Hand-over after the customer visit

The customer supplies flying clubs, pilot schools and small film crews. They want a ready-built seven-inch FPV camera quadcopter: an open, unarmed four-rotor aircraft, flown by the picture from a camera in its nose. Volume is 1,000 a year. It sits in the middle of their price range, so cost matters, but not above flying quality.

What they asked for:

- Ready to fly, no more than 1.1 kg with battery.
- Carried with propellers and antennas fitted, in a case 460 mm wide, 420 mm long and 110 mm high inside.
- Runs on the packs their pilots own: six cells, 22.2 V, 2,500 mAh, 70C, 40 wide by 30 high by 153 mm long, 370 g, XT60 plug. Balance must be adjustable at the field.
- Short bursts of lift at seven times its weight. The frame must carry 25 N of lift at each rotor.
- At least ten minutes of gentle flying on a charge.
- Takes their stock camera (19 mm wide, M2 threads in its sides), which pilots set anywhere from level to 35 degrees up.
- Takes their 5.8 GHz video transmitter (M2 on a 20 mm square), its 110 mm screw-on SMA antenna, and their 900 MHz receiver with its 146 mm crosswise antenna.
- Summer air up to 40 °C, dust and dry grass. No rain.
- Pilots crash. The customer's repair bench must be able to change a propeller or a bent rotor support with hex keys and small spanners, without soldering.

Our side: we are a small machine shop that also moulds plastics and assembles circuit boards. We do not stock or cut carbon laminate, and our smallest reamer is 2 mm.

# The design

**What the brief loads**

I set a mass goal of 870 g, but expect a metal frame to cost more, so I size the lift for 970 g. Hover then takes 0.97 × 9.81 / 4 = 2.4 N a rotor. Seven times the weight is 67 N, or 17 N a rotor. The frame case is harder: 25 N upward at each motor. Crashes have no figure, so I want strength in hand and pieces that change singly.

**Fitting a 40 mm pack between seven-inch discs**

A pack under the belly would take every landing, so it goes on top. There it stands at blade height, and that settles the rotor spacing. A square layout with a 300 mm diagonal puts the motors at ±106 mm both ways. The pack's rear corner is then only about 1 mm from a blade tip. I keep the diagonal and stretch the layout sideways: motors at ±115 and ±96.5 mm. The pack now clears the tips by about 7 mm, and the front and rear discs clear each other by 193 − 178 = 15 mm. Width over the discs is 408 mm.

The video antenna would reach 17 + 110 = 127 mm if it stood upright, which is too high for the case. Leaning back 45 degrees, its top is at 99 mm.

**Arms that can be sacrificed**

A one-piece frame has fewer screws, but one bent arm scraps a plate nearly 280 mm wide. I use four separate, identical arms, gripped between a 3 mm bottom plate and a 2 mm clamp plate.

Without laminate, aluminium plate is the choice. The arms are 7075-T6, because its yield of about 500 MPa is nearly twice that of 6061 and a crash will test it. They are 5 mm thick and 12 mm wide, with three lightening slots. The worst section is the inner end of the middle slot: 25 N × 63 mm over 6.5 × 5² / 6 = 27 mm³ gives 58 MPa. Tip deflection is about 1 mm.

Screws alone would aim an arm badly. With 0.2 mm of play over 14 mm, the motor could wander 1.5 mm either way. Two dowels 16 mm apart, with 0.05 mm of play in the arm, hold it to about 0.4 mm. They are 2.5 mm pins in holes reamed to 2.48 mm; a 2 mm pin would need a reamer below our smallest.

The plates are 6061-T6, which lets the press nuts clinch in. All frame plates are routed and anodised, so inside corners follow the cutter, and square slots get relieved corners.

**Body height**

The two circuit boards stand on rubber grommets on a 30.5 mm screw square. Their screws end 26 mm above the underside of the bottom plate. Turned standoffs 25 mm long put the top plate's underside at 28 mm, which also gives the camera room to swing. The lens itself makes the stops: it meets the printed nose mount when level and the top plate's front edge at 40 degrees. Two M2 side screws clamp the camera between upright plates.

**Turning the propellers**

Gearing would let the motors be smaller, but adds four gearboxes to break. I drive directly, with bought 28 × 7 mm stators wound for 1,300 rpm per volt. That is 7.3 mN m per ampere.

| Each rotor | Needed | Available |
|---|---|---|
| Hover | 0.03 N m | 0.15 N m rated |
| Full burst, 21,500 rpm, about 23 N | 0.3 N m | 0.3 N m peak, at 42 A |

There is no torque reserve in the burst. Four motors draw 168 A, against 180 A for the connector and 70 × 2.5 = 175 A for the pack, so it may last only seconds.

The rotor is a turned 7075 bell with a mild steel ring behind fourteen magnets. The ring carries half of each magnet's flux to its neighbour: about 19.6 µWb through 1.25 × 8.5 = 10.6 mm², or 1.8 T before leakage. A thinner wall would saturate harder. Lift passes from the shaft's end screw into the lower 5 × 11 mm bearing, which bears on a land in the motor base.

The bell's grip on its shaft is estimated at 1.7 N m at least, against up to 1.6 N m of lock-nut drag. A slipping shaft could leave a propeller loose, so the shaft's top end has a broached hex socket, and a key must hold it whenever the nut is turned. At 900 MPa in shear a 2 mm key yields at about 1.4 N m and a 2.5 mm key at 2.6 N m, so the socket is 2.5 mm.

The propellers are moulded in PA6-GF30, with three blades and one mould for each hand. At 4,000 a year plus crash spares, moulding is the sensible process. The two mounts are printed in PA12, as 1,000 of each do not justify tools for their slits and undercuts.

**Leads that are hard to mix up**

Each motor's three leads run in a braided sleeve, held to its arm by a hook-and-loop strap, 0.8 mm thick so that it bends round so small a section. The pack plugs into a keyed socket tied to the tail mount, and the top plate lifts off over it. The camera and receiver use four-way plugs at 5 V. The video transmitter has a five-way plug at 9 V, so its lead cannot enter a 5 V socket. The 5 V leads are too short to reach the 9 V socket.

**Building and mending**

Dowels go into the bottom plate, then the arms, then the clamp plate with its nuts and board screws. Standoffs, motors, boards, radios, mounts and camera follow. The top plate closes the body; propellers and pack come last.

A propeller comes off with one nut, while a 2.5 mm key holds the shaft. For an arm, the top plate comes off, the sandwich screws come out, and the clamp plate rises 7 mm with its boards so that the arm can leave its dowels. With the sleeve's strap undone, the motor unscrews and stays on its leads. That is slower than I would like, and is the price of the dowelled sandwich.

**Check against the brief**

Three changes asked for below are not in the model that follows: the radius at the blade roots, an arm thickness that rings clear of hover, and a fuse for the pack. Those needs are missed, and must be met before release.

- Mass, 1.1 kg: about 970 g by estimate, 100 g over my own goal; weigh the first one.
- Case: met, at 408 × 377 × 99 mm inside 460 × 420 × 110 mm.
- Pack and plug: met, at 40 × 30 × 153 mm, about 7 mm clear of the tips even when slid forward, with an XT60 socket.
- Balance: adjustable, but tight. The centre of mass is estimated 5 mm behind the rotor centre. Correcting that takes 5 × 970 / 370 = 13 mm of forward slide, which brings the pack's end to the rear strap's edge. Nothing is left in hand: measure the balance before release, and move parts forward from the tail if it needs more.
- Lift: 4 × 23 = 92 N, or 9.7 times the weight, by estimate; to be tested.
- 25 N at each arm: met, at 58 MPa in the arm and about 85 MPa in the clamp plate, where the arm levers against its edge; they yield at about 500 and 275 MPa.
- Ten minutes: hover draws about 6 A, so 2 Ah lasts 20 minutes; to be tested.
- Camera: fit met, with 19 mm between the plates and M2 side screws; tilt range met, 0 to 40 degrees; the picture is to be tested. On top of the crosswise antenna, the heads of its two ties would stand about 2 mm ahead of the level lens's lower half and hide part of the view. They sit behind the nose mount's bridge instead, nearly 3 mm below the lens and 0.6 mm clear of the camera at full tilt. The ties themselves still cross the antenna, about 41 degrees below the level lens's axis, where a wide lens may see them. If the customer's does, the antenna must sit lower.
- Radios and antennas: met, with M2 holes on a 20 mm square, an SMA bulkhead and a mount for the 146 mm antenna.
- Air at 40 °C: to be tested. The speed controller loses an estimated 8 W at rated torque and relies on the propellers' draught. This is the weakest point: if its processors cut back, the board needs a heat sink.
- Dust and dry grass: to be tested; the motors are open for cooling.
- Repair: propeller met, with a spanner on its nut and a key in its shaft. Tape round an arm's sleeve would take a knife and new tape, beyond the keys and spanners allowed, so the strap there is hook-and-loop and opens by hand. The arm needs no soldering if the leads have slack for the 7 mm lift; to be tested.
- Cost: not costed; it must be priced at 1,000 a year, and the customer asked for a target.

Three more doubts remain. The blade roots meet the hub in a sharp corner, where a blade could break off and hit someone. Both moulds must be cut with a radius there, its size to be worked out, and the first mouldings need an overspeed test. And with 61 g on an arm of 23 N/mm, the arm rings near 98 Hz, while hover turns at about 6,900 rpm, or 115 Hz. Rotor balance therefore matters, and vibration must be measured; the arm's thickness must also be reworked before release, to take its ringing clear of hover. The pack has no fuse; pulling its plug isolates everything, but may come too late in a short circuit. That hazard stays open: a fuse that carries the 168 A burst must be worked out.

design.py (build123d, millimetres) builds the pieces and their assembly, and ends with product, the parts list, where each made piece names the folder of its shop programs. Its other words: bodies: what moves as one, the first standing still; joins: how the copies of a body hold; joints: a tree, each at 0 in the pose drawn; holds_by: the pair that keeps a setting, or hand, or load; stops: copies that meet at the end of a range; cables: drawn only; order: each copy with the way it comes from, and how far; show: about six seconds of the product at work; yearly: how many are made in a year; spec: the ratings, loads, sizes and flows of such a product; drives: what moves each axis; balances: it walks, flies, swims or balances; tolerances: datums, sizes and fits that matter, by piece. Part 1 of 2:

FILE: design.py
"""Seven-inch FPV camera quadcopter. The nose points to -y; the aircraft's own left is +x."""
import functools
from math import cos, hypot, radians, sin, tan

from build123d import *


# Rotors
MOTOR_X, MOTOR_Y = 115, 96.5
ROTORS = {  # side in x, side in y, hand (1 = anticlockwise from above), angle of the first blade
    "front left": (1, -1, -1, 73),
    "front right": (-1, -1, 1, 39),
    "rear right": (-1, 1, -1, 56),
    "rear left": (1, 1, 1, 70),
}

# Frame
BOTTOM_T, ARM_T, CLAMP_T, TOP_T, CHEEK_T = 3, 5, 2, 2.5, 2
STANDOFF_D, LONG_STANDOFF, STANDOFF_THREAD = 5, 25, 8
STANDOFF_MOUTH, KNURL_L = 3.4, 8  # the threads' lead-in; a knurled band to hold the post by, drawn plain
NIP = 0.04  # camera plates and mounts are this much taller than the posts at each end, so the top screws clamp them
SHORT_STANDOFF = LONG_STANDOFF - ARM_T - CLAMP_T
ARM_TOP = BOTTOM_T + ARM_T
CLAMP_TOP = ARM_TOP + CLAMP_T
TOP_Z = BOTTOM_T + LONG_STANDOFF
DECK_Z = TOP_Z + TOP_T
M3_HOLE, M3_SINK, M3_CORE = 3.2, 6.72, 2.5
M2_HOLE, M2_SINK = 2.2, 4.48
PRESS_NUT_HOLE, PRESS_NUT_H = 4.2, 1.5
KEY_HOLE = 6  # passes the head of a stack screw
BELLY, BELLY_WINDOW = 21, (9.5, 20)  # half sizes of the plates under the stack, and of their air window
NOSE_POST = (16, -79)
TAIL_POST = (14, 100)
ARM_SWEEP, ARM_W, ARM_TIP, ARM_ROOT_W, SHAFT_HOLE = 30, 12, 28.5, 14, 8
NUT_AT, POST_AT, LOBE_AT = 100, 114, 93  # along the arm from the motor: press nut, standoff, end of the plates
DOWEL_D, DOWEL_L, DOWELS_AT = 2.5, CLAMP_TOP, (107, 123)  # m6, pressed into the bottom plate; they aim each arm and place the clamp plate
DOWEL_SEAT = DOWEL_D - 0.02  # reamed H7: the holes are open at both ends, and its grip alone keeps the dowels in
ARM_DOWEL_HOLE, CLAMP_DOWEL_HOLE = DOWEL_D + 0.05, DOWEL_D + 0.1
ARM_SLOTS = [(31, 24, 6.5), (56, 20, 5.5), (77, 16, 4)]  # middle, length, width: under the sleeve, they lighten the metal arm
ARM_L = (MOTOR_X - 0.1) / cos(radians(ARM_SWEEP))  # the roots of two arms butt on the centre line

# Motor: 2807 outrunner, 12 slots, 14 poles. Heights are from the top of the arm
MOTOR_PCD = 19  # four M3 on a 19 mm circle, the standard face of 28 mm motors
FOOT_T, FOOT_R, FOOT_HUB_D, FOOT_FILLET = 3.2, 3, 15, 2.2  # the outline of the foot
STATOR_D, STATOR_H, STATOR_Z, STATOR_BORE, YOKE_D, SLOTS = 28, 7, 6, 13.5, 17, 12
TUBE_D, COIL_END = STATOR_BORE - 0.04, 1.7  # the tube leaves room for the stator's adhesive
RIM_Z = STATOR_Z + STATOR_H
BEARING_ID, BEARING_OD, BEARING_W, LAND_D = 5, 11, 5, 9
BEARING_SEAT = BEARING_OD - 0.01  # N7
JOURNAL_D = BEARING_ID - 0.005  # g5: the inner rings slide under the preload, and the rotor pulls out by hand
LOWER_BEARING_Z, TUBE_TOP = 2.2, 13.5
UPPER_BEARING_Z = TUBE_TOP - BEARING_W
SHIM_T, ORING_CORD, ORING_GAP = 0.3, 1, 0.8  # the shim is chosen to squeeze the O-ring 20%, which preloads the bearings
COLLAR_D, COLLAR_T = 7, 0.8
COLLAR_Z = TUBE_TOP + SHIM_T + ORING_GAP
CEILING_Z = COLLAR_Z + COLLAR_T
BELL_D, RING_TOP, SHOULDER_Z, SHOULDER_R = 33, 14.5, 17.5, 2.5
RING_WALL = 1.25  # carries half of each magnet's flux to its neighbour
RING_ID = BELL_D - 2 * RING_WALL
SPIGOT_D, SPIGOT_ID = RING_ID - 0.04, 28.8  # leaves room for the ring's adhesive
BOSS_D, BOSS_Z, SEAT_Z = 12, 18.8, 20
SPOKES, SPOKE_W, WINDOW_IN, WINDOW_OUT, WINDOW_R = 6, 2.4, 7, 13.2, 1.3
POLES, MAGNET_T, MAGNET_W = 14, 1, 5  # north and south in turn
NOTCH_W, TEETH_Z = MAGNET_W + 0.05, RIM_Z - 1.5  # the bell's castellated rim sets the magnets' pitch
SHAFT_SEAT_D = BEARING_ID + 0.025  # js5, pressed into the bell's H7 bore up to the collar
SHANK_D, SHAFT_TOP, PROP_THREAD = 4.98, 34.5, 9  # M5 propeller shaft; its ground shank centres a 5 mm bore
END_THREAD, END_DRILL = 4.5, 6.5
SHAFT_KEY, SHAFT_KEY_L, PILOT_D, PILOT_L = 2.5, 2.5, 2.56, 3.3  # a broached hex socket in the top end: a key holds the shaft while the lock nut is turned

# Propeller: 7 x 4, three blades, glass-filled nylon
PROP_HUB_D, PROP_HUB_H, BLADES, CAMBER = 13, 7, 3, 0.04  # blade count and camber
PROP_BORE, PROP_MOUTH = 5, 5.6  # reamed H7, with a lead-in
POCKET_ARC = 26  # the hub's pockets leave a rib behind both edges of each blade
TRAILING_EDGE = 0.4  # the thinnest that fills in the mould
CHORD_STATIONS = (1, 0.8, 0.6, 0.4, 0.22, 0.1, 0.03, 0)  # from the trailing edge to the nose
BLADE = [  # radius, width seen from above, blade angle, thickness, sweep, height of the chord's middle
    (4, 8, 24, 2.8, 0, 3.6),  # the root stands near the line of the blade's centrifugal pull
    (9, 9.5, 27, 2.6, 0.2, 4),
    (15, 13, 28, 2.4, 0.6, 4.2),
    (24, 16.5, 23.5, 2.1, 1, 4.5),
    (35, 18.5, 20, 1.9, 1.2, 4.6),
    (48, 18.5, 17.5, 1.7, 1, 4.8),
    (61, 16.5, 15, 1.5, 0.5, 5),
    (73, 13.5, 12.5, 1.3, -0.2, 5.2),
    (82, 10, 11, 1.2, -1, 5.3),
    (88.8, 4.5, 10.5, 1.1, -2, 5.3),
]

# Board stack
STACK_PITCH, BOARD_T, BOARD_HOLE = 30.5, 1.6, 4  # the 30.5 mm stack standard
GROMMET_D, GROMMET_THIN, GROMMET_THICK = 6, 1.3, 2.1
GROMMET_H = GROMMET_THIN + BOARD_T + GROMMET_THICK
STACK_Z = CLAMP_TOP + PRESS_NUT_H
ESC_Z = STACK_Z + GROMMET_THIN
FC_Z = STACK_Z + GROMMET_H + GROMMET_THICK
ESC_W, ESC_L, ESC_TAB_W, ESC_FRONT, ESC_REAR, FC_W = 45, 42, 23, -25, 29.5, 37  # the speed controller has a tab at each end
PHASE_X, PHASE_PITCH = 20.3, 5  # solder pads of the motor leads
POWER_PAD, CAP_PIN = (7.5, 25.7), (2.5, 27.8)
CAP_D, CAP_L, CAP_Y, CAP_HOLE = 10, 20, 31.5, 0.9
FOAM_T = 1
CAP_Z = CLAMP_TOP + 0.7 * FOAM_T + CAP_D / 2  # bedded in foam tape
USB_MOUTH, USB_PEGS = (FC_W / 2 + 0.3, 0), (6.275, 2.89)  # the pegs: behind the mouth, and to each side
SOCKET_DEPTH, SOCKET_H = 4.25, 2.9  # JST SH, 1 mm pitch, side entry
PLUG_GRIP = 0.04  # a plug is this much wider than its socket
SOCKETS = {  # board's underside, ways, middle of the mouth, turn (0: the mouth faces the nose)
    "esc": (ESC_Z, 8, (-4, ESC_FRONT + 0.6), 0),
    "stack": (FC_Z, 8, (-4, -17.9), 0),
    "camera": (FC_Z, 4, (6.5, -17.9), 0),
    "receiver": (FC_Z, 4, (-17.9, 0), -90),
    "video": (FC_Z, 5, (-0.5, 17.9), 180),  # the 9 V lead has a plug size of its own, so it cannot change places with a 5 V lead
}

# Camera: 19 mm micro size
CAMERA_W, CAMERA_FRONT, CAMERA_BACK, LENS_D, LENS_REACH = 19, 3, 8, 14, 12
CAMERA_THREAD, CAMERA_WASHER_T = 4.5, 0.3  # M2 brass inserts
PIVOT_Y, PIVOT_Z, TILT, TILT_MAX = -84.5, 17.5, 20, 40
TAB_Y, TAB_L, TAB_PLAY, RELIEF_R = -76, 8.6, 0.15, 0.8  # the slots take the thickest sheet and the longest tab
BROW_Y = PIVOT_Y - (TOP_Z - PIVOT_Z - LENS_D / 2 / cos(radians(TILT_MAX))) / tan(radians(TILT_MAX))  # stops the lens

# Printed mounts
SLEEVE_D, SLEEVE_BORE, SLEEVE_SLIT = 8, STANDOFF_D - 0.1, 0.8  # slit sleeves spring onto the posts and grip them
MOUNT_Z, MOUNT_H = BOTTOM_T - NIP, LONG_STANDOFF + 2 * NIP
BRIDGE_FRONT, BRIDGE_BACK, BRIDGE_TOP, TIE_SLOT_Z = -98.5, -93.5, PIVOT_Z - LENS_D / 2, 6
DIPOLE_D, DIPOLE_Z, DIPOLE_SPAN, DIPOLE_DROOP = 4.5, 9.5, 146, 4
DIPOLE_Y = BRIDGE_FRONT - DIPOLE_D / 2
TIE_X, TIE_W, TIE_T = 6.5, 2.5, 1
SMA_AT, MAST_TILT, MAST_L, HEAD_D, SMA_WALL = (0, 109, 17), 45, 110, 17, 2.5  # SMA bulkhead, 1/4-36
SMA_D, SMA_AF, SMA_NUT_T = 6.35, 8, 1.8

# Radios
VTX_Y, VTX_PITCH, VTX_W = 67, 20, 28  # the 20 mm M2 standard
RX_Y, RX_SIZE = -59.5, (18, 11, 3.5)

# Battery and power
PAD_T, PAD_W, PAD_FROM, PAD_TO, PAD_R = 2.5, 25, -68, 80, 4  # the pack clears the nose screws when it is slid forward to trim
PAD_SLOT, PAD_SLOTS = (38, 14), (-37, 9, 55)
PACK_W, PACK_H, PACK_FRONT, PACK_R, CELLS = 40, 30, -72, 3, 6
PACK_L = 153
PACK_REAR = PACK_FRONT + PACK_L
PACK_Z = DECK_Z + PAD_T
PACK_TOP = PACK_Z + PACK_H
STRAP_W, STRAP_T, FRONT_STRAP_Y, REAR_STRAP_Y = 20, 1.5, -15, 58  # both lie where the propellers' discs draw away from the body
WAIST = 15  # half the width of the top plate under the straps
XT60_W, XT60_T, XT60_H, XT60_PITCH, XT60_KEY = 15.5, 8.1, 16, 7.2, (2.75, 2.5)  # XT60, bevelled at its minus end
XT60_WALL, XT60_DEPTH, XT60_CUP, XT60_GRIP = 1, 7.5, 5, 12  # the shroud, the solder cups, and the plug's body
XT60_Y, XT60_Z = 90.5, 18  # it stands in a cradle on the tail mount, and the top plate lifts off over it
CRADLE_PLAY, CRADLE_WALL, CRADLE_FLOOR, CRADLE_TOP, SOCKET_TIE_Z = 0.2, 1.8, 15, 26, 22.5
BALANCE_X, BALANCE_Y, BALANCE_SIZE, BALANCE_PITCH = -4.5, REAR_STRAP_Y - 5, (18.2, 7.5, 4.1), 2.5  # JST XH, 7 ways

# Motor leads
LEAD_X = 30  # where they pass the stack
LEAD_D, LOOM_W, LOOM_H, LOOM_FROM, LOOM_TO, BAND_FROM, BAND_T = 2.2, 8.4, 3.8, 20, 86, 19.5, 0.8

UP = (Align.CENTER, Align.CENTER, Align.MIN)
DOWN = (Align.CENTER, Align.CENTER, Align.MAX)


def on_arm(along, across=0):
    """A point of the rear left arm: from its motor toward the root, and across toward the tail."""
    c, s = cos(radians(ARM_SWEEP)), sin(radians(ARM_SWEEP))
    return MOTOR_X - along * c - across * s, MOTOR_Y - along * s + across * c


def pair(x, y):
    return [(x, y), (-x, y)]


def four(x, y):
    return [(sx * x, sy * y) for sx, sy, *_ in ROTORS.values()]


NUT_SPOTS, MID_POSTS = four(*on_arm(NUT_AT)), four(*on_arm(POST_AT))
END_POSTS = pair(*NOSE_POST) + pair(*TAIL_POST)
STACK_SPOTS = four(STACK_PITCH / 2, STACK_PITCH / 2)
VTX_SPOTS = [(x, VTX_Y + y) for x, y in four(VTX_PITCH / 2, VTX_PITCH / 2)]
DOWEL_SPOTS = [spot for along in DOWELS_AT for spot in four(*on_arm(along))]
MOTOR_SPOTS = four(MOTOR_PCD / 2 * cos(radians(45)), MOTOR_PCD / 2 * sin(radians(45)))
CHEEK_X = (CAMERA_W + CHEEK_T) / 2


def rounded(corners):
    """A polygon from (x, y, corner radius)."""
    with BuildSketch() as sketch:
        Polygon(*[c[:2] for c in corners], align=None)
        for x, y, r in corners:
            if r:
                fillet(sketch.vertices().sort_by_distance((x, y, 0))[0], r)
    face = sketch.face()
    return face if face.normal_at().Z > 0 else -face


def both_sides(half):
    """Corners of the +x half, followed by their mirror images."""
    return half + [(-x, y, r) for x, y, r in reversed(half) if x]


def both_ends(half):
    return half + [(x, -y, r) for x, y, r in reversed(half) if y]


def cut_windows(windows):
    """Takes rounded polygons out of the sketch in hand."""
    for corners in windows:
        add(rounded(corners), mode=Mode.SUBTRACT)


def turned(profile):
    """The half section of a round piece from (radius, z), ready to revolve about Z."""
    with BuildSketch(Plane.XZ) as section:
        add(rounded([(*p, 0)[:3] for p in profile]))
    return section.sketch


def lattice(start, count, pitch, half, r=1.6, rib=3):
    """Triangular windows that point left and right in turn."""
    return [[(-half * (-1) ** k, start + k * pitch - pitch + rib, r), (half * (-1) ** k, start + k * pitch, r), (-half * (-1) ** k, start + k * pitch + pitch - rib, r)] for k in range(count)]


# ---- Frame ----

LOBE = [(BELLY, 31, 8), (*on_arm(LOBE_AT, -7.5), 4), (*on_arm(LOBE_AT, 7.5), 4)]  # grips an arm's root
LOBE_NECK = on_arm(110, 7.5)
AIR_WINDOW = both_sides(both_ends([(*BELLY_WINDOW, 4)])[::-1])


def tab_slots():
    """Square-ended slots for the camera plates' tabs, relieved at the corners for the cutter."""
    width, length = CHEEK_T + TAB_PLAY, TAB_L + TAB_PLAY
    with BuildSketch() as slot:
        Rectangle(width, length)
        with GridLocations(width, length - 2 * RELIEF_R, 2, 2):
            Circle(RELIEF_R)
    with BuildSketch() as slots:
        with Locations(*pair(CHEEK_X, TAB_Y)):
            add(slot.sketch)
    return slots.sketch


def make_arm():
    root = -ARM_L + ARM_ROOT_W / 2 * tan(radians(ARM_SWEEP))
    edge = [(ARM_TIP, 0, 3), (19, 8, 15), (8, 12.5, 6), (0, 11, 6), (-9, 12.5, 5), (-16, ARM_W / 2, 6),
            (-70, ARM_W / 2, 40), (-90, ARM_ROOT_W / 2, 40), (root, ARM_ROOT_W / 2, 1), (-ARM_L, 0, 1)]
    with BuildPart() as arm:
        with BuildSketch():
            add(rounded(both_ends(edge)))
            cut_windows([both_ends([(21, 2.2, 1.6), (12.5, 4.8, 1.6)])])
            Circle(SHAFT_HOLE / 2, mode=Mode.SUBTRACT)
            for middle, length, width in ARM_SLOTS:
                with Locations((-middle, 0)):
                    SlotOverall(length, width, mode=Mode.SUBTRACT)
        extrude(amount=ARM_T)
        with Locations(*MOTOR_SPOTS, (-NUT_AT, 0), (-POST_AT, 0)):
            Hole(M3_HOLE / 2)
        with Locations(*[(-along, 0) for along in DOWELS_AT]):
            Hole(ARM_DOWEL_HOLE / 2)
    return arm.part


def make_bottom_plate():
    rear_lobe = LOBE + [(*LOBE_NECK, 3), (WAIST, 54, 6)]
    edge = [(13, -97, 6), (20, -88, 6), (20, -73, 5), (WAIST, -66, 6), *both_ends(rear_lobe[::-1])[::-1],
            (WAIST, 90, 6), (19, 95, 4), (19, 105.5, 4)]
    with BuildPart() as plate:
        with BuildSketch():
            add(rounded(both_sides(edge)))
            cut_windows([both_sides([(6, -91, 2), (6, -69, 2)]), AIR_WINDOW,
                         both_sides([(6, 47, 2.5), (6, 82, 2.5)]), both_sides([(9, 86, 2.5), (7, 99, 2.5)])])
            add(tab_slots(), mode=Mode.SUBTRACT)
        extrude(amount=BOTTOM_T)
        with Locations(*STACK_SPOTS):
            Hole(KEY_HOLE / 2)
        with Locations(*DOWEL_SPOTS):
            Hole(DOWEL_SEAT / 2)
        with Locations(*[Location(p, (180, 0, 0)) for p in NUT_SPOTS + MID_POSTS + END_POSTS]):
            CounterSinkHole(M3_HOLE / 2, M3_SINK / 2, counter_sink_angle=90)
        with Locations(*[Location(p, (180, 0, 0)) for p in VTX_SPOTS]):
            CounterSinkHole(M2_HOLE / 2, M2_SINK / 2, counter_sink_angle=90)
    return plate.part


def make_clamp_plate():
    edge = both_ends((LOBE + [(*on_arm(116, 7.5), 6)])[::-1])[::-1]
    with BuildPart() as plate:
        with BuildSketch():
            add(rounded(both_sides(edge)))
            cut_windows([AIR_WINDOW])
        extrude(amount=CLAMP_T)
        with Locations(*MID_POSTS):
            Hole(M3_HOLE / 2)
        with Locations(*NUT_SPOTS, *STACK_SPOTS):
            Hole(PRESS_NUT_HOLE / 2)
        with Locations(*DOWEL_SPOTS):
            Hole(CLAMP_DOWEL_HOLE / 2)
    return plate.part


def make_top_plate():
    y = on_arm(POST_AT)[1]
    ear = [(WAIST, y + 7, 2.5), (21.2, y + 3.5, 3), (21.2, y - 3.5, 3), (WAIST, y - 10, 5)]
    edge = [(20.5, BROW_Y, 5), (20.5, -74, 4), (WAIST, -66, 6), *both_ends(ear)[::-1], (WAIST, 87, 6), (18.5, 94, 4), (18.5, 104.5, 4)]
    with BuildPart() as plate:
        with BuildSketch():
            add(rounded(both_sides(edge)))
            cut_windows(lattice(-50, 9, 14.5, 9))
            add(tab_slots(), mode=Mode.SUBTRACT)
            with Locations((0, XT60_Y)):
                RectangleRounded(XT60_W + 1.5, XT60_T + 1.5, 1.2, mode=Mode.SUBTRACT)
        extrude(amount=TOP_T)
        with Locations(*END_POSTS):
            Hole(M3_HOLE / 2)
        with Locations(*[(*p, TOP_T) for p in MID_POSTS]):  # flush heads under the battery
            CounterSinkHole(M3_HOLE / 2, M3_SINK / 2, counter_sink_angle=90)
    return plate.part


def make_camera_plate():
    """Drawn flat: its x is the aircraft's y, and its y the aircraft's z."""
    a, b, tab, low, high = TAB_Y - TAB_L / 2, TAB_Y + TAB_L / 2, 1.9, BOTTOM_T - NIP, TOP_Z + NIP
    edge = [(-90, low, 1), (a, low, 0), (a, low - tab, 0.4), (b, low - tab, 0.4), (b, low, 0), (-68, low, 1),
            (-73, 15.5, 8), (-68, high, 1), (b, high, 0), (b, high + tab, 0.4), (a, high + tab, 0.4), (a, high, 0),
            (-93, high, 5), (-98, 19, 7), (-92, 12, 3)]
    with BuildPart() as plate:
        with BuildSketch():
            add(rounded(edge))
            with Locations(*[(x + side * RELIEF_R, z) for x, side in ((a, -1), (b, 1)) for z in (low, high)]):
                Circle(RELIEF_R, mode=Mode.SUBTRACT)  # lets the tabs' shoulders seat
        extrude(amount=CHEEK_T)
        with Locations((PIVOT_Y, PIVOT_Z)):
            Hole(M2_HOLE / 2)
    return plate.part


def standoff(length):
    with BuildPart() as post:
        Cylinder(STANDOFF_D / 2, length, align=UP)
        chamfer(post.edges().filter_by(GeomType.CIRCLE), 0.2)
        Hole(M3_CORE / 2)
        with Locations((0, 0, 0), Location((0, 0, length), (180, 0, 0))):
            Cylinder(1.5, STANDOFF_THREAD, align=UP, mode=Mode.SUBTRACT)
            Cone(STANDOFF_MOUTH / 2, 0, STANDOFF_MOUTH / 2, align=UP, mode=Mode.SUBTRACT)
    return post.part


def make_long_standoff():
    return standoff(LONG_STANDOFF)


def make_short_standoff():
    return standoff(SHORT_STANDOFF)


# ---- Motor ----

def foot_outline():
    """The cross of the motor base."""
    with BuildSketch() as cross:
        Circle(FOOT_HUB_D / 2 + 0.3)
        for turn in (45, -45):
            SlotCenterToCenter(MOTOR_PCD, 2 * FOOT_R, rotation=turn)
        fillet(cross.vertices().filter_by(lambda v: hypot(v.X, v.Y) < FOOT_HUB_D / 2 + 0.5), FOOT_FILLET)
    return cross.face()


def make_motor_base():
    seat, land, tube = BEARING_SEAT / 2, LAND_D / 2, TUBE_D / 2
    floor = LOWER_BEARING_Z + BEARING_W
    with BuildPart() as base:
        extrude(foot_outline(), amount=FOOT_T)
        revolve(turned([(0, FOOT_T), (FOOT_HUB_D / 2, FOOT_T), (FOOT_HUB_D / 2, STATOR_Z), (tube, STATOR_Z),
                        (tube, TUBE_TOP - 0.3), (tube - 0.3, TUBE_TOP), (0, TUBE_TOP)]))
        revolve(turned([(0, 0), (seat + 0.3, 0), (seat, 0.3), (seat, floor), (land, floor), (land, UPPER_BEARING_Z), (seat, UPPER_BEARING_Z),
                        (seat, TUBE_TOP - 0.3), (seat + 0.3, TUBE_TOP), (0, TUBE_TOP)]), mode=Mode.SUBTRACT)
        with Locations(*MOTOR_SPOTS):
            Hole(1.5)  # M3
    return base.part


def bell_windows():
    with BuildSketch() as windows:
        Circle(WINDOW_OUT)
        Circle(WINDOW_IN, mode=Mode.SUBTRACT)
        with PolarLocations(WINDOW_OUT - 2, SPOKES):
            Rectangle(WINDOW_OUT, SPOKE_W, mode=Mode.SUBTRACT)
        fillet(windows.vertices(), WINDOW_R)
    return windows.sketch


BELL_SKIN = [(BOSS_D / 2, SEAT_Z), (BOSS_D / 2, BOSS_Z, 0.5), (BELL_D / 2, SHOULDER_Z, SHOULDER_R), (BELL_D / 2, RING_TOP)]


def make_bell():
    bore = BEARING_ID / 2
    with BuildPart() as bell:
        revolve(turned([(bore, SEAT_Z), *BELL_SKIN, (SPIGOT_D / 2, RING_TOP), (SPIGOT_D / 2, TEETH_Z + 0.3), (SPIGOT_D / 2 - 0.3, TEETH_Z),
                        (SPIGOT_ID / 2, TEETH_Z), (SPIGOT_ID / 2, CEILING_Z), (bore + 0.3, CEILING_Z), (bore, CEILING_Z + 0.3)]))
        extrude(bell_windows(), amount=SEAT_Z, mode=Mode.SUBTRACT)
        with BuildSketch(), PolarLocations(SPIGOT_D / 2, POLES):
            Rectangle(SPIGOT_D - STATOR_D + 2, NOTCH_W)
        extrude(amount=RIM_Z, mode=Mode.SUBTRACT)
    return bell.part


def make_flux_ring():
    with BuildPart() as ring:
        revolve(turned([(RING_ID / 2, STATOR_Z), (BELL_D / 2 - 0.2, STATOR_Z), (BELL_D / 2, STATOR_Z + 0.2), (BELL_D / 2, RING_TOP - 0.2),
                        (BELL_D / 2 - 0.2, RING_TOP), (RING_ID / 2, RING_TOP)]))
    return ring.part


def make_motor_shaft():
    r, seat, shank, thread = JOURNAL_D / 2, SHAFT_SEAT_D / 2, SHANK_D / 2, SHAFT_TOP - PROP_THREAD
    with BuildPart() as shaft:
        revolve(turned([(0, LOWER_BEARING_Z), (r - 0.2, LOWER_BEARING_Z), (r, LOWER_BEARING_Z + 0.2), (r, COLLAR_Z), (COLLAR_D / 2, COLLAR_Z),
                        (COLLAR_D / 2, CEILING_Z), (seat, CEILING_Z), (seat, SEAT_Z - 0.5), (shank, SEAT_Z - 0.2), (shank, thread - 0.2), (2.5, thread),
                        (2.5, SHAFT_TOP - 0.6), (1.9, SHAFT_TOP), (0, SHAFT_TOP)]))
        point = LOWER_BEARING_Z + END_DRILL
        revolve(turned([(0, LOWER_BEARING_Z), (1.5, LOWER_BEARING_Z), (1.5, LOWER_BEARING_Z + END_THREAD), (M3_CORE / 2, LOWER_BEARING_Z + END_THREAD),
                        (M3_CORE / 2, point - M3_CORE / 2 / tan(radians(70))), (0, point)]), mode=Mode.SUBTRACT)
        pilot, low = PILOT_D / 2, SHAFT_TOP - PILOT_L
        revolve(turned([(0, SHAFT_TOP), (pilot, SHAFT_TOP), (pilot, low), (0, low - pilot / tan(radians(70)))]), mode=Mode.SUBTRACT)
        with BuildSketch(Plane.XY.offset(SHAFT_TOP)):
            RegularPolygon(SHAFT_KEY / 2, 6, major_radius=False)
        extrude(amount=-SHAFT_KEY_L, mode=Mode.SUBTRACT)
    return shaft.part


@functools.cache
def make_stator_core():
    with BuildPart() as core:
        with BuildSketch(Plane.XY.offset(STATOR_Z)):
            Circle(STATOR_D / 2)
            Circle(STATOR_D / 2 - 0.9, mode=Mode.SUBTRACT)
            with PolarLocations(STATOR_D / 2, SLOTS, start_angle=180 / SLOTS):
                Rectangle(3, 1.6, mode=Mode.SUBTRACT)
            with PolarLocations(10.8, SLOTS):
                Rectangle(5.4, 2.2)
            Circle(YOKE_D / 2)
            Circle(STATOR_BORE / 2, mode=Mode.SUBTRACT)
        extrude(amount=STATOR_H)
    return core.part


def make_stator_winding():
    with BuildPart() as coil:
        for radius, width, end in ((8.8, 4.2, COIL_END - 0.3), (12.6, 6.2, COIL_END)):
            with BuildSketch(Plane.YZ.offset(radius)), Locations((0, STATOR_Z + STATOR_H / 2)):
                RectangleRounded(width, STATOR_H + 2 * end, 1.3)
        loft()
    with BuildPart() as winding:
        with PolarLocations(0, SLOTS):
            add(coil.part)
        revolve(turned([(8, STATOR_Z - 1.2), (9.4, STATOR_Z - 1.2), (9.4, STATOR_Z - 0.3), (8, STATOR_Z - 0.3)]))  # the links between the coils
        add(make_stator_core(), mode=Mode.SUBTRACT)
    return winding.part


def make_magnet():
    outer = RING_ID / 2 - 0.03  # room for the adhesive
    with BuildPart() as magnet:
        with BuildSketch(Plane.XY.offset(STATOR_Z)):
            Circle(outer)
            Circle(outer - MAGNET_T, mode=Mode.SUBTRACT)
            Rectangle(RING_ID, MAGNET_W, align=(Align.MIN, Align.CENTER), mode=Mode.INTERSECT)
        extrude(amount=STATOR_H)
    return magnet.part


def ring(bore, outside, height):
    with BuildPart() as piece:
        Cylinder(outside / 2, height, align=UP)
        Hole(bore / 2)
    return piece.part


def make_bearing_inner():
    return ring(BEARING_ID, 6.9, BEARING_W)


def make_bearing_outer():
    return ring(7.3, BEARING_OD, BEARING_W)


def make_shim():
    return ring(5.1, 7, SHIM_T)


def make_o_ring():
    with BuildPart() as o_ring:
        Torus((BEARING_ID + ORING_CORD) / 2, ORING_CORD / 2)
    return o_ring.part


# ---- Propeller ----

def blade_point(row, hand, u, side=0):
    """A point at u of the chord from the nose, on the blade's back (side 1), face (-1) or camber line (0). The thickness runs as in the NACA four-digit aerofoils."""
    radius, width, angle, thickness, sweep, height = row
    middle = height + (0.5 - u) * width * tan(radians(angle)) + CAMBER * width * 4 * u * (1 - u)
    if side:
        form = 2.969 * u ** 0.5 - 1.26 * u - 3.516 * u ** 2 + 2.843 * u ** 3 - 1.036 * u ** 4
        middle += side * ((thickness - 0.3 * TRAILING_EDGE) * form + TRAILING_EDGE * u) / 2
    return Vector(radius, hand * (sweep + (0.5 - u) * width), middle)


def blade_section(row, hand):
    back, face = ([blade_point(row, hand, u, side) for u in CHORD_STATIONS] for side in (1, -1))
    along = [-u ** 0.5 for u in CHORD_STATIONS] + [u ** 0.5 for u in CHORD_STATIONS[-2::-1]]
    skin = Edge.make_spline(back + face[-2::-1], parameters=along)
    return Face(Wire([skin, Edge.make_line(face[0], back[0])]))


def propeller(hand):
    lean = PROP_HUB_H * tan(radians(0.6))
    with BuildPart() as blade:
        loft([blade_section(row, hand) for row in BLADE])
    with BuildPart() as pocket:  # cores out the hub
        revolve(turned([(4.05, 1.6), (5.05, 1.6), (5.15, PROP_HUB_H), (3.95, PROP_HUB_H)]), revolution_arc=POCKET_ARC)
    with BuildPart() as prop:
        revolve(turned([(0, 0), (PROP_HUB_D / 2, 0), (PROP_HUB_D / 2 - lean, PROP_HUB_H, 0.5), (0, PROP_HUB_H)]))
        with PolarLocations(0, BLADES):
            add(blade.part)
        with Locations(Rot(180, 0, 0)):
            CounterSinkHole(PROP_BORE / 2, PROP_MOUTH / 2, counter_sink_angle=90)
        with PolarLocations(0, 2 * BLADES, start_angle=-POCKET_ARC / 2):
            add(pocket.part, mode=Mode.SUBTRACT)
    return prop.part


def make_propeller_ccw():
    return propeller(1)


def make_propeller_cw():
    return propeller(-1)


def make_prop_nut():
    with BuildPart() as nut:
        with BuildSketch():
            RegularPolygon(4, 6, major_radius=False)
        extrude(amount=4.8)
        revolve(turned([(0, 0), (5.7, 0), (5.7, 0.9), (3.9, 1.7), (3.9, 6.6, 1.2), (0, 6.6)]))
        Hole(2.5)
    return nut.part


# ---- Boards and what plugs into them ----

def esc_outline():
    side, end, tab = ESC_W / 2, ESC_L / 2, ESC_TAB_W / 2
    return rounded(both_sides([(tab, ESC_FRONT, 1.5), (tab, -end, 1), (side, -end, 4), (side, end, 4), (tab, end, 1), (tab, ESC_REAR, 1.5)]))


def fc_outline():
    return rounded(both_sides(both_ends([(FC_W / 2, -FC_W / 2, (FC_W - STACK_PITCH) / 2)])))


def make_speed_controller():
    with BuildPart() as board:
        extrude(esc_outline(), amount=BOARD_T)
        with Locations(*STACK_SPOTS):
            Hole(BOARD_HOLE / 2)
        with Locations(*pair(*CAP_PIN)):
            Hole(CAP_HOLE / 2)
    return board.part


def make_flight_controller():
    with BuildPart() as board:
        extrude(fc_outline(), amount=BOARD_T)
        with Locations(*[(USB_MOUTH[0] - USB_PEGS[0], side * USB_PEGS[1]) for side in (1, -1)]):
            Hole(0.325)
        with Locations(*STACK_SPOTS):
            Hole(BOARD_HOLE / 2)
    return board.part


def make_grommet():
    r, neck, top = GROMMET_D / 2, BOARD_HOLE / 2, GROMMET_THIN + BOARD_T
    with BuildPart() as grommet:
        revolve(turned([(1.5, 0), (r, 0, 0.4), (r, GROMMET_THIN), (neck, GROMMET_THIN), (neck, top), (r, top), (r, GROMMET_H, 0.4), (1.5, GROMMET_H)]))
    return grommet.part


def make_capacitor():
    """Lies behind the speed controller; its legs turn down into the board."""
    with BuildPart() as capacitor:
        with BuildSketch(Plane.XZ.offset(-CAP_Y)), Locations((0, CAP_Z)):
            Circle(CAP_D / 2)
        extrude(amount=-CAP_L)
        fillet(capacitor.edges().filter_by(GeomType.CIRCLE), 0.6)
        for x, y in pair(*CAP_PIN):
            with BuildLine() as leg:
                FilletPolyline((x, CAP_Y + 1, CAP_Z), (x, y, CAP_Z), (x, y, ESC_Z - 0.5), radius=0.8)
            with BuildSketch(Plane(leg.line @ 0, z_dir=leg.line % 0)):
                Circle(0.4)
            sweep(path=leg.wire())
    return capacitor.part


def socket(ways):
    """The mouth is at y = 0 and faces -y."""
    with BuildPart() as shell:
        Box(ways + 2, SOCKET_DEPTH, SOCKET_H, align=(Align.CENTER, Align.MIN, Align.MIN))
        with Locations((0, 0, 0.5)):
            Box(ways + 0.8, 3, 1.9, align=(Align.CENTER, Align.MIN, Align.MIN), mode=Mode.SUBTRACT)
    return shell.part


def plug(ways):
    with BuildPart() as housing:
        with Locations((0, 0, 0.5)):
            Box(ways + 0.8 + PLUG_GRIP, 3, 1.9, align=(Align.CENTER, Align.MIN, Align.MIN))
        with Locations((0, 0, 0.1)):
            Box(ways + 2, 2, SOCKET_H - 0.2, align=(Align.CENTER, Align.MAX, Align.MIN))
    return housing.part


def make_usb_socket():
    """USB Type-C receptacle, 8.34 x 2.56 inside. The mouth is at y = 0 and faces -y."""
    with BuildPart() as shell:
        with BuildSketch(Plane.XZ), Locations((0, 1.6)):
            RectangleRounded(8.94, 3.2, 1.2)
        extrude(amount=-7.35)
        with BuildSketch(Plane.XZ), Locations((0, 1.6)):
            SlotOverall(8.34, 2.56)
            Rectangle(6.7, 0.7, mode=Mode.SUBTRACT)
        extrude(amount=-6.2, mode=Mode.SUBTRACT)
    return shell.part


def make_socket_8():
    return socket(8)


def make_socket_5():
    return socket(5)


def make_socket_4():
    return socket(4)


def make_plug_8():
    return plug(8)


def make_plug_5():
    return plug(5)


def make_plug_4():
    return plug(4)


# ---- Camera, radios and their mounts ----

def make_camera():
    """The origin is on the tilt axis; it looks along -y."""
    with BuildPart() as camera:
        with BuildSketch(Plane.XZ.offset(-CAMERA_BACK)):
            RectangleRounded(CAMERA_W, CAMERA_W, 2)
        extrude(amount=CAMERA_BACK + CAMERA_FRONT)
        chamfer(camera.faces().filter_by(Axis.Y).edges(), 0.6)
        with BuildSketch(Plane.XZ):
            Circle(6)  # M12 lens thread
        extrude(amount=LENS_REACH)
        with BuildSketch(Plane.XZ.offset(CAMERA_FRONT + 1)):
            Circle(LENS_D / 2)
        extrude(amount=LENS_REACH - CAMERA_FRONT - 1)
        chamfer(camera.edges().filter_by(GeomType.CIRCLE).sort_by(Axis.Y)[0], 0.5)
        with BuildSketch(Plane.XZ.offset(LENS_REACH)):
            Circle(5)
        extrude(amount=-1.5, mode=Mode.SUBTRACT)
        with Locations(Location((CAMERA_W / 2, 0, 0), (0, 90, 0)), Location((-CAMERA_W / 2, 0, 0), (0, -90, 0))):
            Hole(1, CAMERA_THREAD)
    return camera.part


def make_camera_glass():
    with BuildPart() as glass:
        with BuildSketch(Plane.XY):
            with BuildLine():
                Polyline((0, -LENS_REACH), (0, 1.5 - LENS_REACH), (5, 1.5 - LENS_REACH), (5, 1.2 - LENS_REACH))
                TangentArc((0, -LENS_REACH), (5, 1.2 - LENS_REACH), tangent=(1, 0))
            make_face()
        revolve(axis=Axis.Y)
    return glass.part


def bore_sleeves(x, y, slit):
    """Bores the sleeves on a pair of posts, and slits each at that offset from its axis."""
    with BuildPart() as room:
        for side in (1, -1):
            with Locations((side * x, y, MOUNT_Z)):
                Cylinder(SLEEVE_BORE / 2, MOUNT_H, align=UP)
                Cone(SLEEVE_BORE / 2 + 0.5, SLEEVE_BORE / 2, 0.5, align=UP)
            with Locations((side * (x + slit[0]), y + slit[1], MOUNT_Z)):
                Box(SLEEVE_D / 2, SLEEVE_SLIT, MOUNT_H, align=UP)
    return room.part


def make_nose_mount():
    x, y = NOSE_POST
    inside = CHEEK_X + CHEEK_T / 2 + 0.5
    wing = [(13, BRIDGE_FRONT, 4), (x + 3.5, y - 8, 6), (x + 3.5, y, 0), (inside + 0.5, y, 0), (inside + 0.5, -91.5, 1), (inside - 1, BRIDGE_BACK, 1)]
    with BuildPart() as mount:
        with BuildSketch(Plane.XY.offset(BOTTOM_T)):
            add(rounded(both_sides(wing)))
        extrude(amount=BRIDGE_TOP - BOTTOM_T)
        with Locations(*[(*p, MOUNT_Z) for p in pair(x, y)]):
            Cylinder(SLEEVE_D / 2, MOUNT_H, align=UP)
        add(bore_sleeves(x, y, (-2.2, 0.6)), mode=Mode.SUBTRACT)
        with Locations((0, y + 1, PIVOT_Z)):  # opens the sleeves for the camera's screws
            Box(4 * x, 8, 6.5, align=(Align.CENTER, Align.MAX, Align.CENTER), mode=Mode.SUBTRACT)
        with Locations((0, BRIDGE_FRONT, DIPOLE_Z - DIPOLE_D / 2)):  # the ledge under the dipole
            Box(20, 3, DIPOLE_Z - DIPOLE_D / 2 - BOTTOM_T, align=(Align.CENTER, Align.MAX, Align.MAX))
        with Locations(*[(*p, BOTTOM_T) for p in pair(TIE_X, BRIDGE_FRONT)]):
            Box(TIE_W + 0.7, 12, TIE_SLOT_Z - BOTTOM_T, align=UP, mode=Mode.SUBTRACT)
            Box(TIE_W + 0.7, 4, 8, align=(Align.CENTER, Align.MAX, Align.MIN), mode=Mode.SUBTRACT)
        with BuildSketch(Plane.XZ.offset(-BRIDGE_BACK)), Locations((0, 7.3)):  # the coax's way
            Circle(1.5)
        extrude(amount=10, mode=Mode.SUBTRACT)
    return mount.part


MAST = Location(SMA_AT, (-MAST_TILT, 0, 0))


def xt60_outline(grow=0):
    """The keyed section of an XT60; its minus end is +x."""
    x, y = XT60_W / 2 + grow, XT60_T / 2 + grow
    along, across = (size + 0.6 * grow for size in XT60_KEY)
    return rounded(both_ends([(x, y - across, 0.3), (x - along, y, 0.3), (-x, y, 0.3)]))


def cradle_outline():
    """Stands round the back half of the power socket, about the socket's axis."""
    x, y = XT60_W / 2 + CRADLE_PLAY + CRADLE_WALL, XT60_T / 2 + CRADLE_WALL
    return both_sides([(x, -1, 0.5), (x, y, 2.5)])


def make_tail_mount():
    """Holds the video antenna's bulkhead and the power socket"""
    x, y = TAIL_POST
    with BuildPart() as mount:
        with Locations((0, y + 1.5, BOTTOM_T)):
            Box(2 * x, 3, 17, align=UP)
        with Locations(MAST):
            Cylinder(6.5, 10, align=DOWN)
        with BuildSketch(Plane.XY.offset(CRADLE_FLOOR)), Locations((0, XT60_Y)):
            add(rounded(cradle_outline()))
        extrude(amount=CRADLE_TOP - CRADLE_FLOOR)
        with Locations((0, y + 1, CRADLE_FLOOR)):
            Box(XT60_W, y + 1 - XT60_Y - XT60_T / 2, 5, align=(Align.CENTER, Align.MAX, Align.MIN))
        with Locations((0, XT60_Y, XT60_Z)):
            Box(XT60_W + 2 * CRADLE_PLAY, XT60_T, XT60_H, align=UP, mode=Mode.SUBTRACT)
            Box(XT60_PITCH + 5.2, 5.2, XT60_CUP, align=DOWN, mode=Mode.SUBTRACT)  # passes the solder cups
        with BuildSketch(Plane(MAST).offset(-SMA_WALL)):
            RegularPolygon(SMA_AF / 2 + 0.2, 6, major_radius=False)
        extrude(amount=-14, mode=Mode.SUBTRACT)
        with Locations(MAST):
            Hole(SMA_D / 2 + 0.2, SMA_WALL)
        with Locations(*[(*p, MOUNT_Z) for p in pair(x, y)]):
            Cylinder(SLEEVE_D / 2, MOUNT_H, align=UP)
        add(bore_sleeves(x, y, (2.2, -0.6)), mode=Mode.SUBTRACT)
    return mount.part


def make_socket_tie():
    """Draws the power socket into its cradle"""
    x, y = XT60_W / 2, XT60_T / 2
    loop = rounded([(x - XT60_KEY[0], -y, 0.3), (x, XT60_KEY[1] - y, 0), *cradle_outline(), (-x, -y, 0.3)])
    with BuildPart() as tie:
        with BuildSketch():
            offset(loop, TIE_T)
            with Locations((0, -y - 2.2)):
                RectangleRounded(5, 4.4, 1)
            add(loop, mode=Mode.SUBTRACT)
        extrude(amount=TIE_W / 2, both=True)
    return tie.part


def make_sma_bulkhead():
    with BuildPart() as jack:
        with BuildSketch(Plane.XY.offset(-SMA_WALL)):
            RegularPolygon(SMA_AF / 2, 6, major_radius=False)
        extrude(amount=-2)
        revolve(turned([(0, -9), (1.6, -9), (1.6, -SMA_WALL), (SMA_D / 2, -SMA_WALL), (SMA_D / 2, 7), (0, 7)]))
    return jack.part


def make_sma_nut():
    return hex_nut(SMA_D, SMA_AF, SMA_NUT_T)


def make_video_antenna():
    r, neck = HEAD_D / 2, MAST_L - HEAD_D + 1
    seam = [(r, neck + 2.7), (r - 0.3, neck + 3), (r, neck + 3.3)]  # between the head's base and its cap
    with BuildPart() as antenna:
        with BuildSketch(Plane.XY.offset(2.5)):
            RegularPolygon(SMA_AF / 2, 6, major_radius=False)
        extrude(amount=7.5)
        revolve(turned([(0, 10), (3, 10), (3, 20), (2.1, 23), (2.1, neck - 4), (3.2, neck - 3), (3.2, neck - 1), (r, neck, 2), *seam, (r, MAST_L, 4), (0, MAST_L)]))
        Cylinder(SMA_D / 2, 7, align=UP, mode=Mode.SUBTRACT)
    return antenna.part


def make_dipole():
    with BuildPart() as dipole:
        Cylinder(DIPOLE_D / 2, 22, rotation=(0, 90, 0))
        fillet(dipole.edges().filter_by(GeomType.CIRCLE), 0.8)
        for side in (1, -1):
            with Locations(Location((side * 10, 0, 0), (0, side * (90 + DIPOLE_DROOP), 0))):
                Cylinder(1.1, DIPOLE_SPAN / 2 - 12, align=UP)
                Cylinder(1.6, 9, align=UP)
                with Locations((0, 0, DIPOLE_SPAN / 2 - 10)):
                    Cylinder(1.7, 11.5, align=DOWN)
    return dipole.part


def make_cable_tie():
    r = DIPOLE_D / 2
    loop = rounded([(DIPOLE_Y - r, DIPOLE_Z + r, r), (DIPOLE_Y - r, TIE_SLOT_Z, r), (BRIDGE_BACK, TIE_SLOT_Z, 0), (BRIDGE_BACK, BRIDGE_TOP, 0),
                    (BRIDGE_FRONT + 1.5, BRIDGE_TOP, 0), (BRIDGE_FRONT - 0.5, DIPOLE_Z + r, 1)])
    with BuildPart() as tie:
        with BuildSketch(Plane.YZ):
            offset(loop, TIE_T)
            add(loop, mode=Mode.SUBTRACT)
        extrude(amount=TIE_W / 2, both=True)
        with BuildSketch(Plane.XY.offset(BOTTOM_T + 0.2)), Locations((0, BRIDGE_BACK + 2.6)):  # the head, behind the bridge and out of the lens's view
            RectangleRounded(4.8, 5, 1.4)
            Rectangle(TIE_W, 1.2, mode=Mode.SUBTRACT)
        extrude(amount=4.4)
    return tie.part


def make_video_transmitter():
    with BuildPart() as unit:
        with BuildSketch(Plane.XY.offset(1.5)):
            RectangleRounded(VTX_W, VTX_W, 2.5)
        extrude(amount=6.5)
        with Locations((0, 0, 8)), GridLocations(2.6, 0, 6, 1):  # cooling fins
            Box(1.4, VTX_W, 2, align=DOWN, mode=Mode.SUBTRACT)
        with GridLocations(VTX_PITCH, VTX_PITCH, 2, 2):
            Cylinder(2.5, 1.5, align=UP)
            Cylinder(1, 4.5, align=UP, mode=Mode.SUBTRACT)  # M2
    return unit.part


def make_receiver():
    with BuildPart() as unit:
        Box(*RX_SIZE, align=UP)
        fillet(unit.edges().filter_by(Axis.X), 0.8)
    return unit.part


def make_foam_tape():
    with BuildPart() as tape:
        Box(RX_SIZE[0] - 2, RX_SIZE[1] - 2, FOAM_T, align=UP)
    return tape.part


# ---- Battery, straps and leads ----

def make_battery_pad():
    with BuildPart() as pad:
        with BuildSketch():
            with Locations((0, (PAD_FROM + PAD_TO) / 2)):
                RectangleRounded(PAD_W, PAD_TO - PAD_FROM, PAD_R)
            with Locations(*[(0, y) for y in PAD_SLOTS]):
                SlotOverall(*PAD_SLOT, rotation=90, mode=Mode.SUBTRACT)
        extrude(amount=PAD_T)
    return pad.part


def make_battery():
    """The origin is the middle of the front face's lower edge."""
    with BuildPart() as pack:
        with BuildSketch(Plane.XZ), Locations((0, PACK_H / 2)):
            RectangleRounded(PACK_W, PACK_H, PACK_R)
        extrude(amount=-PACK_L)
        fillet(pack.faces().filter_by(Axis.Y).edges(), 1.5)
        with BuildSketch(Plane.XZ.offset(-3)), Locations((0, PACK_H / 2)):  # the wrap sinks in between the cells
            with GridLocations(PACK_W + 2.2, (PACK_H - 2) / CELLS, 2, CELLS - 1):
                Circle(1.5)
        extrude(amount=6 - PACK_L, mode=Mode.SUBTRACT)
        for end in (0.5, PACK_L):  # the wrap's open ends
            with BuildSketch(Plane.XZ.offset(-end)), Locations((0, PACK_H / 2)):
                RectangleRounded(31, 24, 8)
            extrude(amount=0.5, mode=Mode.SUBTRACT)
    return pack.part


def strap_line(crown):
    """The inside of a strap drawn tight round the pack and the top plate. crown: its corners over the pack's top, from the left."""
    half = PACK_W / 2
    return rounded([(-half, PACK_Z + 0.6, 3), (-WAIST, TOP_Z, 0), (WAIST, TOP_Z, 0), (half, PACK_Z + 0.6, 3), *crown, (-half, PACK_TOP + 0.6, 3)])


def strap_band(inner, doubled, thick=STRAP_T):
    """doubled: where the end laps over."""
    with BuildSketch() as band:
        offset(inner, 2 * thick)
        add(rounded([(*p, 0) for p in doubled]), mode=Mode.INTERSECT)
        offset(inner, thick, mode=Mode.ADD)
        add(inner, mode=Mode.SUBTRACT)
    return band.sketch


def buckle():
    with BuildPart() as loop:
        with BuildSketch():
            RectangleRounded(9, STRAP_W + 4, 3)
            RectangleRounded(5, STRAP_W, 1, mode=Mode.SUBTRACT)
        extrude(amount=1, both=True)
    return loop.part

def make_front_strap():
    half = PACK_W / 2
    inner = strap_line([(half, PACK_TOP, PACK_R), (15, PACK_TOP, 8), (0, PACK_TOP + 2, 50), (-15, PACK_TOP + 0.6, 8)])
    with BuildPart() as groove:
        with BuildSketch(Plane.XZ):
            offset(inner, 3 * STRAP_T)
            offset(inner, 2 * STRAP_T - 0.4, mode=Mode.SUBTRACT)
        extrude(amount=0.6, both=True)
    with BuildPart() as strap:
        with BuildSketch(Plane.XZ):
            add(strap_band(inner, [(-30, 53), (0, 53), (0, 38), (30, 38), (30, 80), (-30, 80)]))
        extrude(amount=STRAP_W / 2, both=True)
        with GridLocations(0, STRAP_W / 4, 1, 3):  # the ribs of the weave
            add(groove.part, mode=Mode.SUBTRACT)
        with Locations(Location((-half - STRAP_T - 0.6, 0, 49), (0, 90, 0))):
            add(buckle())
    return strap.part


def make_rear_strap():
    """Lies tight on the pack beside the propeller's tip; only its turned-back end bows out, above the disc."""
    half = PACK_W / 2
    inner = strap_line([(half, PACK_TOP + 3.6, 6), (3, PACK_TOP + 9.5, 20), (-12.6, PACK_TOP + 4.5, 16)])
    bow = rounded([(half - 3, PACK_Z - 1, 0), (half + 7.5, 46, 14), (half + 7.5, 58, 10), (half - 3, PACK_TOP + 5.5, 0)])
    with BuildPart() as strap:
        with BuildSketch(Plane.XZ):
            offset(bow, STRAP_T)
            add([bow, inner], mode=Mode.SUBTRACT)
            add(rounded([(half, 30, 0), (40, 30, 0), (40, 80, 0), (half, 80, 0)]), mode=Mode.INTERSECT)
            add(strap_band(inner, [(-30, 57), (half + 1, 57), (half + 1, 80), (-30, 80)]))
            add(rounded([(20.5, 66.5, 0), (21.5, 68.5, 0), (35.5, 63, 1), (34.5, 60.5, 1)]))  # the free end
        extrude(amount=STRAP_W / 2, both=True)
        with Locations(Location((29.6, 0, 59.5), (0, -45, 0))):
            add(buckle())
    return strap.part


def make_balance_plug():
    with BuildPart() as housing:
        Box(*BALANCE_SIZE, align=UP)
        with Locations((0, -BALANCE_SIZE[1] / 2, BALANCE_SIZE[2] / 2)), GridLocations(BALANCE_PITCH, 0, CELLS + 1, 1):
            Box(1, 6, 1, mode=Mode.SUBTRACT)
    return housing.part


def make_xt60_socket():
    """The origin is under the body, where the solder cups leave it."""
    with BuildPart() as shell:
        extrude(xt60_outline(), amount=XT60_H)
        with BuildSketch(Plane.XY.offset(XT60_H)):
            add(xt60_outline(-XT60_WALL))
        extrude(amount=-XT60_DEPTH, mode=Mode.SUBTRACT)
        with GridLocations(XT60_PITCH, 0, 2, 1):
            Cylinder(1.75, XT60_H - 1, align=UP)
            Cylinder(2.25, XT60_CUP, align=DOWN)
    return shell.part


def make_xt60_plug():
    """The origin is on the shoulder that meets the socket."""
    with BuildPart() as housing:
        extrude(xt60_outline(), amount=XT60_GRIP)
        extrude(xt60_outline(PLUG_GRIP / 2 - XT60_WALL), amount=0.3 - XT60_DEPTH)
        with GridLocations(XT60_PITCH, 0, 2, 1):
            Cylinder(1.75, XT60_DEPTH, align=DOWN, mode=Mode.SUBTRACT)
    return housing.part


def make_wire_sleeve():
    """Braid round a motor's three leads, in the motor's coordinates."""
    with BuildPart() as sleeve:
        with BuildSketch(Plane.YZ.offset(-LOOM_FROM)), Locations((0, LOOM_H / 2)):
            SlotOverall(LOOM_W, LOOM_H)
            SlotOverall(LOOM_W - 1.2, LOOM_H - 1.2, mode=Mode.SUBTRACT)
        extrude(amount=LOOM_FROM - LOOM_TO)
        with Locations((-(BAND_FROM + STRAP_W + LOOM_TO) / 2, 0, LOOM_H + 0.75)), GridLocations(3, 0, int((LOOM_TO - BAND_FROM - STRAP_W) / 3), 1):  # the weave
            Cylinder(1, LOOM_W, rotation=(90, 0, 0), mode=Mode.SUBTRACT)
    return sleeve.part


def make_arm_strap():
    """Hook-and-loop round an arm and its sleeve; the end laps over, and opens by hand."""
    inner = rounded(both_sides([(ARM_W / 2, -ARM_T, 0), (ARM_W / 2, 0, 0), (LOOM_W / 2 - 0.45, LOOM_H, LOOM_H / 2)]))
    with BuildPart() as band:
        with BuildSketch(Plane.YZ.offset(-BAND_FROM)):
            add(strap_band(inner, [(-2, 1 - ARM_T), (12, 1 - ARM_T), (12, 9), (-2, 9)], BAND_T))
        extrude(amount=-STRAP_W)
    return band.part


# ---- Standard parts ----

def screw(d, length, head, key, key_depth):
    """head: the head's corners (radius, z) from the shank outward and up."""
    top = head[-1][1]
    with BuildPart() as piece:
        revolve(turned([(0, -length), (0.38 * d, -length), (d / 2, 0.12 * d - length), *head, (0, top)]))
        with BuildSketch(Plane.XY.offset(top)):
            RegularPolygon(key / 2, 6, major_radius=False)
        extrude(amount=-key_depth, mode=Mode.SUBTRACT)
    return piece.part


def cap_screw(d, length):
    r, key = {2: (1.9, 1.5), 3: (2.75, 2.5)}[d]
    return screw(d, length, [(d / 2, 0), (r, 0), (r, 0.9 * d), (r - 0.08 * d, d)], key, 0.55 * d)


def button_screw(d, length):
    r, high = 0.95 * d, 0.55 * d
    return screw(d, length, [(d / 2, 0), (r, 0), (r, 0.45 * high, 0.25 * d), (0.43 * d, high)], 2 * d / 3, 0.6 * high)


def sunk_screw(d, length):
    r, key = {2: (M2_SINK / 2, 1.3), 3: (M3_SINK / 2, 2)}[d]
    return screw(d, length, [(d / 2, d / 2 - r), (r, 0)], key, 0.4 * d)


def hex_nut(d, flats, high, collar=0):
    with BuildPart() as nut:
        with BuildSketch():
            RegularPolygon(flats / 2, 6, major_radius=False)
        extrude(amount=high)
        if collar:
            revolve(turned([(0, high), (0.47 * flats, high), (0.4 * flats, high + collar), (0, high + collar)]))
        Hole(d / 2)
    return nut.part


def make_dowel():
    with BuildPart() as pin:
        Cylinder(DOWEL_D / 2, DOWEL_L, align=UP)
        chamfer(pin.edges().filter_by(GeomType.CIRCLE), 0.3)
    return pin.part


def make_press_nut():
    with BuildPart() as nut:
        revolve(turned([(1.5, -0.9), (PRESS_NUT_HOLE / 2, -0.9), (PRESS_NUT_HOLE / 2, 0), (3.15, 0), (3.15, PRESS_NUT_H), (1.5, PRESS_NUT_H)]))
    return nut.part


# ---- Places ----

FLIP = Rot(180, 0, 0)
MOTORS = [Location((sx * MOTOR_X, sy * MOTOR_Y, ARM_TOP), (0, 0, sy * (ARM_SWEEP if sx > 0 else 180 - ARM_SWEEP))) for sx, sy, *_ in ROTORS.values()]
HUBS = [Location((sx * MOTOR_X, sy * MOTOR_Y, ARM_TOP), (0, 0, angle)) for sx, sy, _, angle in ROTORS.values()]
HANDS = [hand for _, _, hand, _ in ROTORS.values()]
CAMERA = Location((0, PIVOT_Y, PIVOT_Z), (-TILT, 0, 0))
CAMERA_SIDES = [CAMERA * Rot(0, 90 * side, 0) * Pos(0, 0, CAMERA_W / 2 + CHEEK_T) for side in (1, -1)]
MOUTHS = {name: Location((*mouth, z + BOARD_T), (0, 0, turn)) for name, (z, _, mouth, turn) in SOCKETS.items()}
WIDE = [name for name in SOCKETS if SOCKETS[name][1] == 8]
NARROW = [name for name in SOCKETS if SOCKETS[name][1] == 4]

if __name__ == "__main__":
    arm, cheek, long_post, short_post = make_arm(), make_camera_plate(), make_long_standoff(), make_short_standoff()
    base, bell, flux_ring, shaft = make_motor_base(), make_bell(), make_flux_ring(), make_motor_shaft()
    core, winding, magnet, inner, outer = make_stator_core(), make_stator_winding(), make_magnet(), make_bearing_inner(), make_bearing_outer()
    shim, o_ring, prop_nut, prop_cw, prop_ccw = make_shim(), make_o_ring(), make_prop_nut(), make_propeller_cw(), make_propeller_ccw()
    press_nut, grommet, tie, sleeve, arm_strap = make_press_nut(), make_grommet(), make_cable_tie(), make_wire_sleeve(), make_arm_strap()
    socket_8, plug_8, socket_4, plug_4 = make_socket_8(), make_plug_8(), make_socket_4(), make_plug_4()
    arm_screw, root_screw, post_screw, vtx_screw = sunk_screw(3, 12), sunk_screw(3, 16), sunk_screw(3, 8), sunk_screw(2, 6)
    top_screw, stack_screw, end_screw, dowel = button_screw(3, 8), button_screw(3, 18), button_screw(3, 4), make_dowel()
    motor_screw, camera_screw, stack_nut = cap_screw(3, 8), cap_screw(2, 6), hex_nut(3, 5.5, 2.4, 1.6)
    end_washer, camera_washer, foam = ring(3.2, 7, 0.5), ring(2.2, 5, CAMERA_WASHER_T), make_foam_tape()
    assembly = Compound(children=[
        Location((0, 0, 0)) * make_bottom_plate(),  # Bottom plate-1
        *[at * Pos(0, 0, -ARM_T) * arm for at in MOTORS],  # Arm
        Location((0, 0, ARM_TOP)) * make_clamp_plate(),  # Clamp plate-1
        Location((0, 0, TOP_Z)) * make_top_plate(),  # Top plate-1
        *[Plane.YZ.offset(side * CHEEK_X - CHEEK_T / 2).location * cheek for side in (1, -1)],  # Camera plate
        *[Pos(*p, BOTTOM_T) * long_post for p in END_POSTS],  # Long standoff
        *[Pos(*p, CLAMP_TOP) * short_post for p in MID_POSTS],  # Short standoff
        *[Pos(*p, 0) * dowel for p in DOWEL_SPOTS],  # Dowel
        *[Pos(*p, CLAMP_TOP) * press_nut for p in NUT_SPOTS + STACK_SPOTS],  # Press nut
        *[Pos(*p, 0) * FLIP * arm_screw for p in NUT_SPOTS],  # Arm screw
        *[Pos(*p, 0) * FLIP * root_screw for p in MID_POSTS],  # Root screw
        *[Pos(*p, 0) * FLIP * post_screw for p in END_POSTS],  # Standoff screw
        *[Pos(*p, DECK_Z) * top_screw for p in END_POSTS],  # Top screw
        *[Pos(*p, DECK_Z) * post_screw for p in MID_POSTS],  # Standoff screw
        *[at * base for at in MOTORS],  # Motor base
        *[at * core for at in MOTORS],  # Stator core
        *[at * winding for at in MOTORS],  # Stator winding
        *[at * Pos(0, 0, z) * outer for z in (LOWER_BEARING_Z, UPPER_BEARING_Z) for at in MOTORS],  # Bearing outer ring
        *[at * Pos(0, 0, z) * inner for z in (LOWER_BEARING_Z, UPPER_BEARING_Z) for at in HUBS],  # Bearing inner ring
        *[at * shaft for at in HUBS],  # Motor shaft
        *[at * bell for at in HUBS],  # Bell
        *[at * flux_ring for at in HUBS],  # Flux ring
        *[at * Rot(0, 0, 360 * k / POLES) * magnet for at in HUBS for k in range(POLES)],  # Magnet
        *[at * Pos(0, 0, TUBE_TOP) * shim for at in HUBS],  # Shim
        *[at * Pos(0, 0, COLLAR_Z - ORING_GAP / 2) * o_ring for at in HUBS],  # O-ring
        *[at * Pos(0, 0, LOWER_BEARING_Z) * FLIP * end_washer for at in HUBS],  # Shaft washer
        *[at * Pos(0, 0, LOWER_BEARING_Z - 0.5) * FLIP * end_screw for at in HUBS],  # Shaft screw
        *[at * Pos(*p, -ARM_T) * FLIP * motor_screw for at in MOTORS for p in MOTOR_SPOTS],  # Motor screw
        *[at * Pos(0, 0, SEAT_Z) * prop_cw for at, hand in zip(HUBS, HANDS) if hand < 0],  # Propeller CW
        *[at * Pos(0, 0, SEAT_Z) * prop_ccw for at, hand in zip(HUBS, HANDS) if hand > 0],  # Propeller CCW
        *[at * Pos(0, 0, SEAT_Z + PROP_HUB_H) * prop_nut for at in HUBS],  # Propeller nut
        *[at * sleeve for at in MOTORS],  # Wire sleeve
        *[at * arm_strap for at in MOTORS],  # Arm strap
        *[Pos(*p, ARM_TOP) * FLIP * stack_screw for p in STACK_SPOTS],  # Stack screw
        *[Pos(*p, STACK_Z) * turn * grommet for turn in (Location(), Pos(0, 0, 2 * GROMMET_H) * FLIP) for p in STACK_SPOTS],  # Grommet
        *[Pos(*p, STACK_Z + 2 * GROMMET_H) * stack_nut for p in STACK_SPOTS],  # Stack nut
        Location((0, 0, ESC_Z)) * make_speed_controller(),  # Speed controller-1
        Location((0, 0, FC_Z)) * make_flight_controller(),  # Flight controller-1
        Location((0, 0, 0)) * make_capacitor(),  # Capacitor-1
        *[MOUTHS[name] * socket_8 for name in WIDE],  # Harness socket
        *[MOUTHS[name] * plug_8 for name in WIDE],  # Harness plug
        *[MOUTHS[name] * socket_4 for name in NARROW],  # Signal socket
        *[MOUTHS[name] * plug_4 for name in NARROW],  # Signal plug
        MOUTHS["video"] * make_socket_5(),  # Video socket-1
        MOUTHS["video"] * make_plug_5(),  # Video plug-1
        Location((*USB_MOUTH, FC_Z + BOARD_T), (0, 0, 90)) * make_usb_socket(),  # USB socket-1
        CAMERA * make_camera(),  # Camera-1
        CAMERA * make_camera_glass(),  # Camera glass-1
        *[at * camera_washer for at in CAMERA_SIDES],  # Camera washer
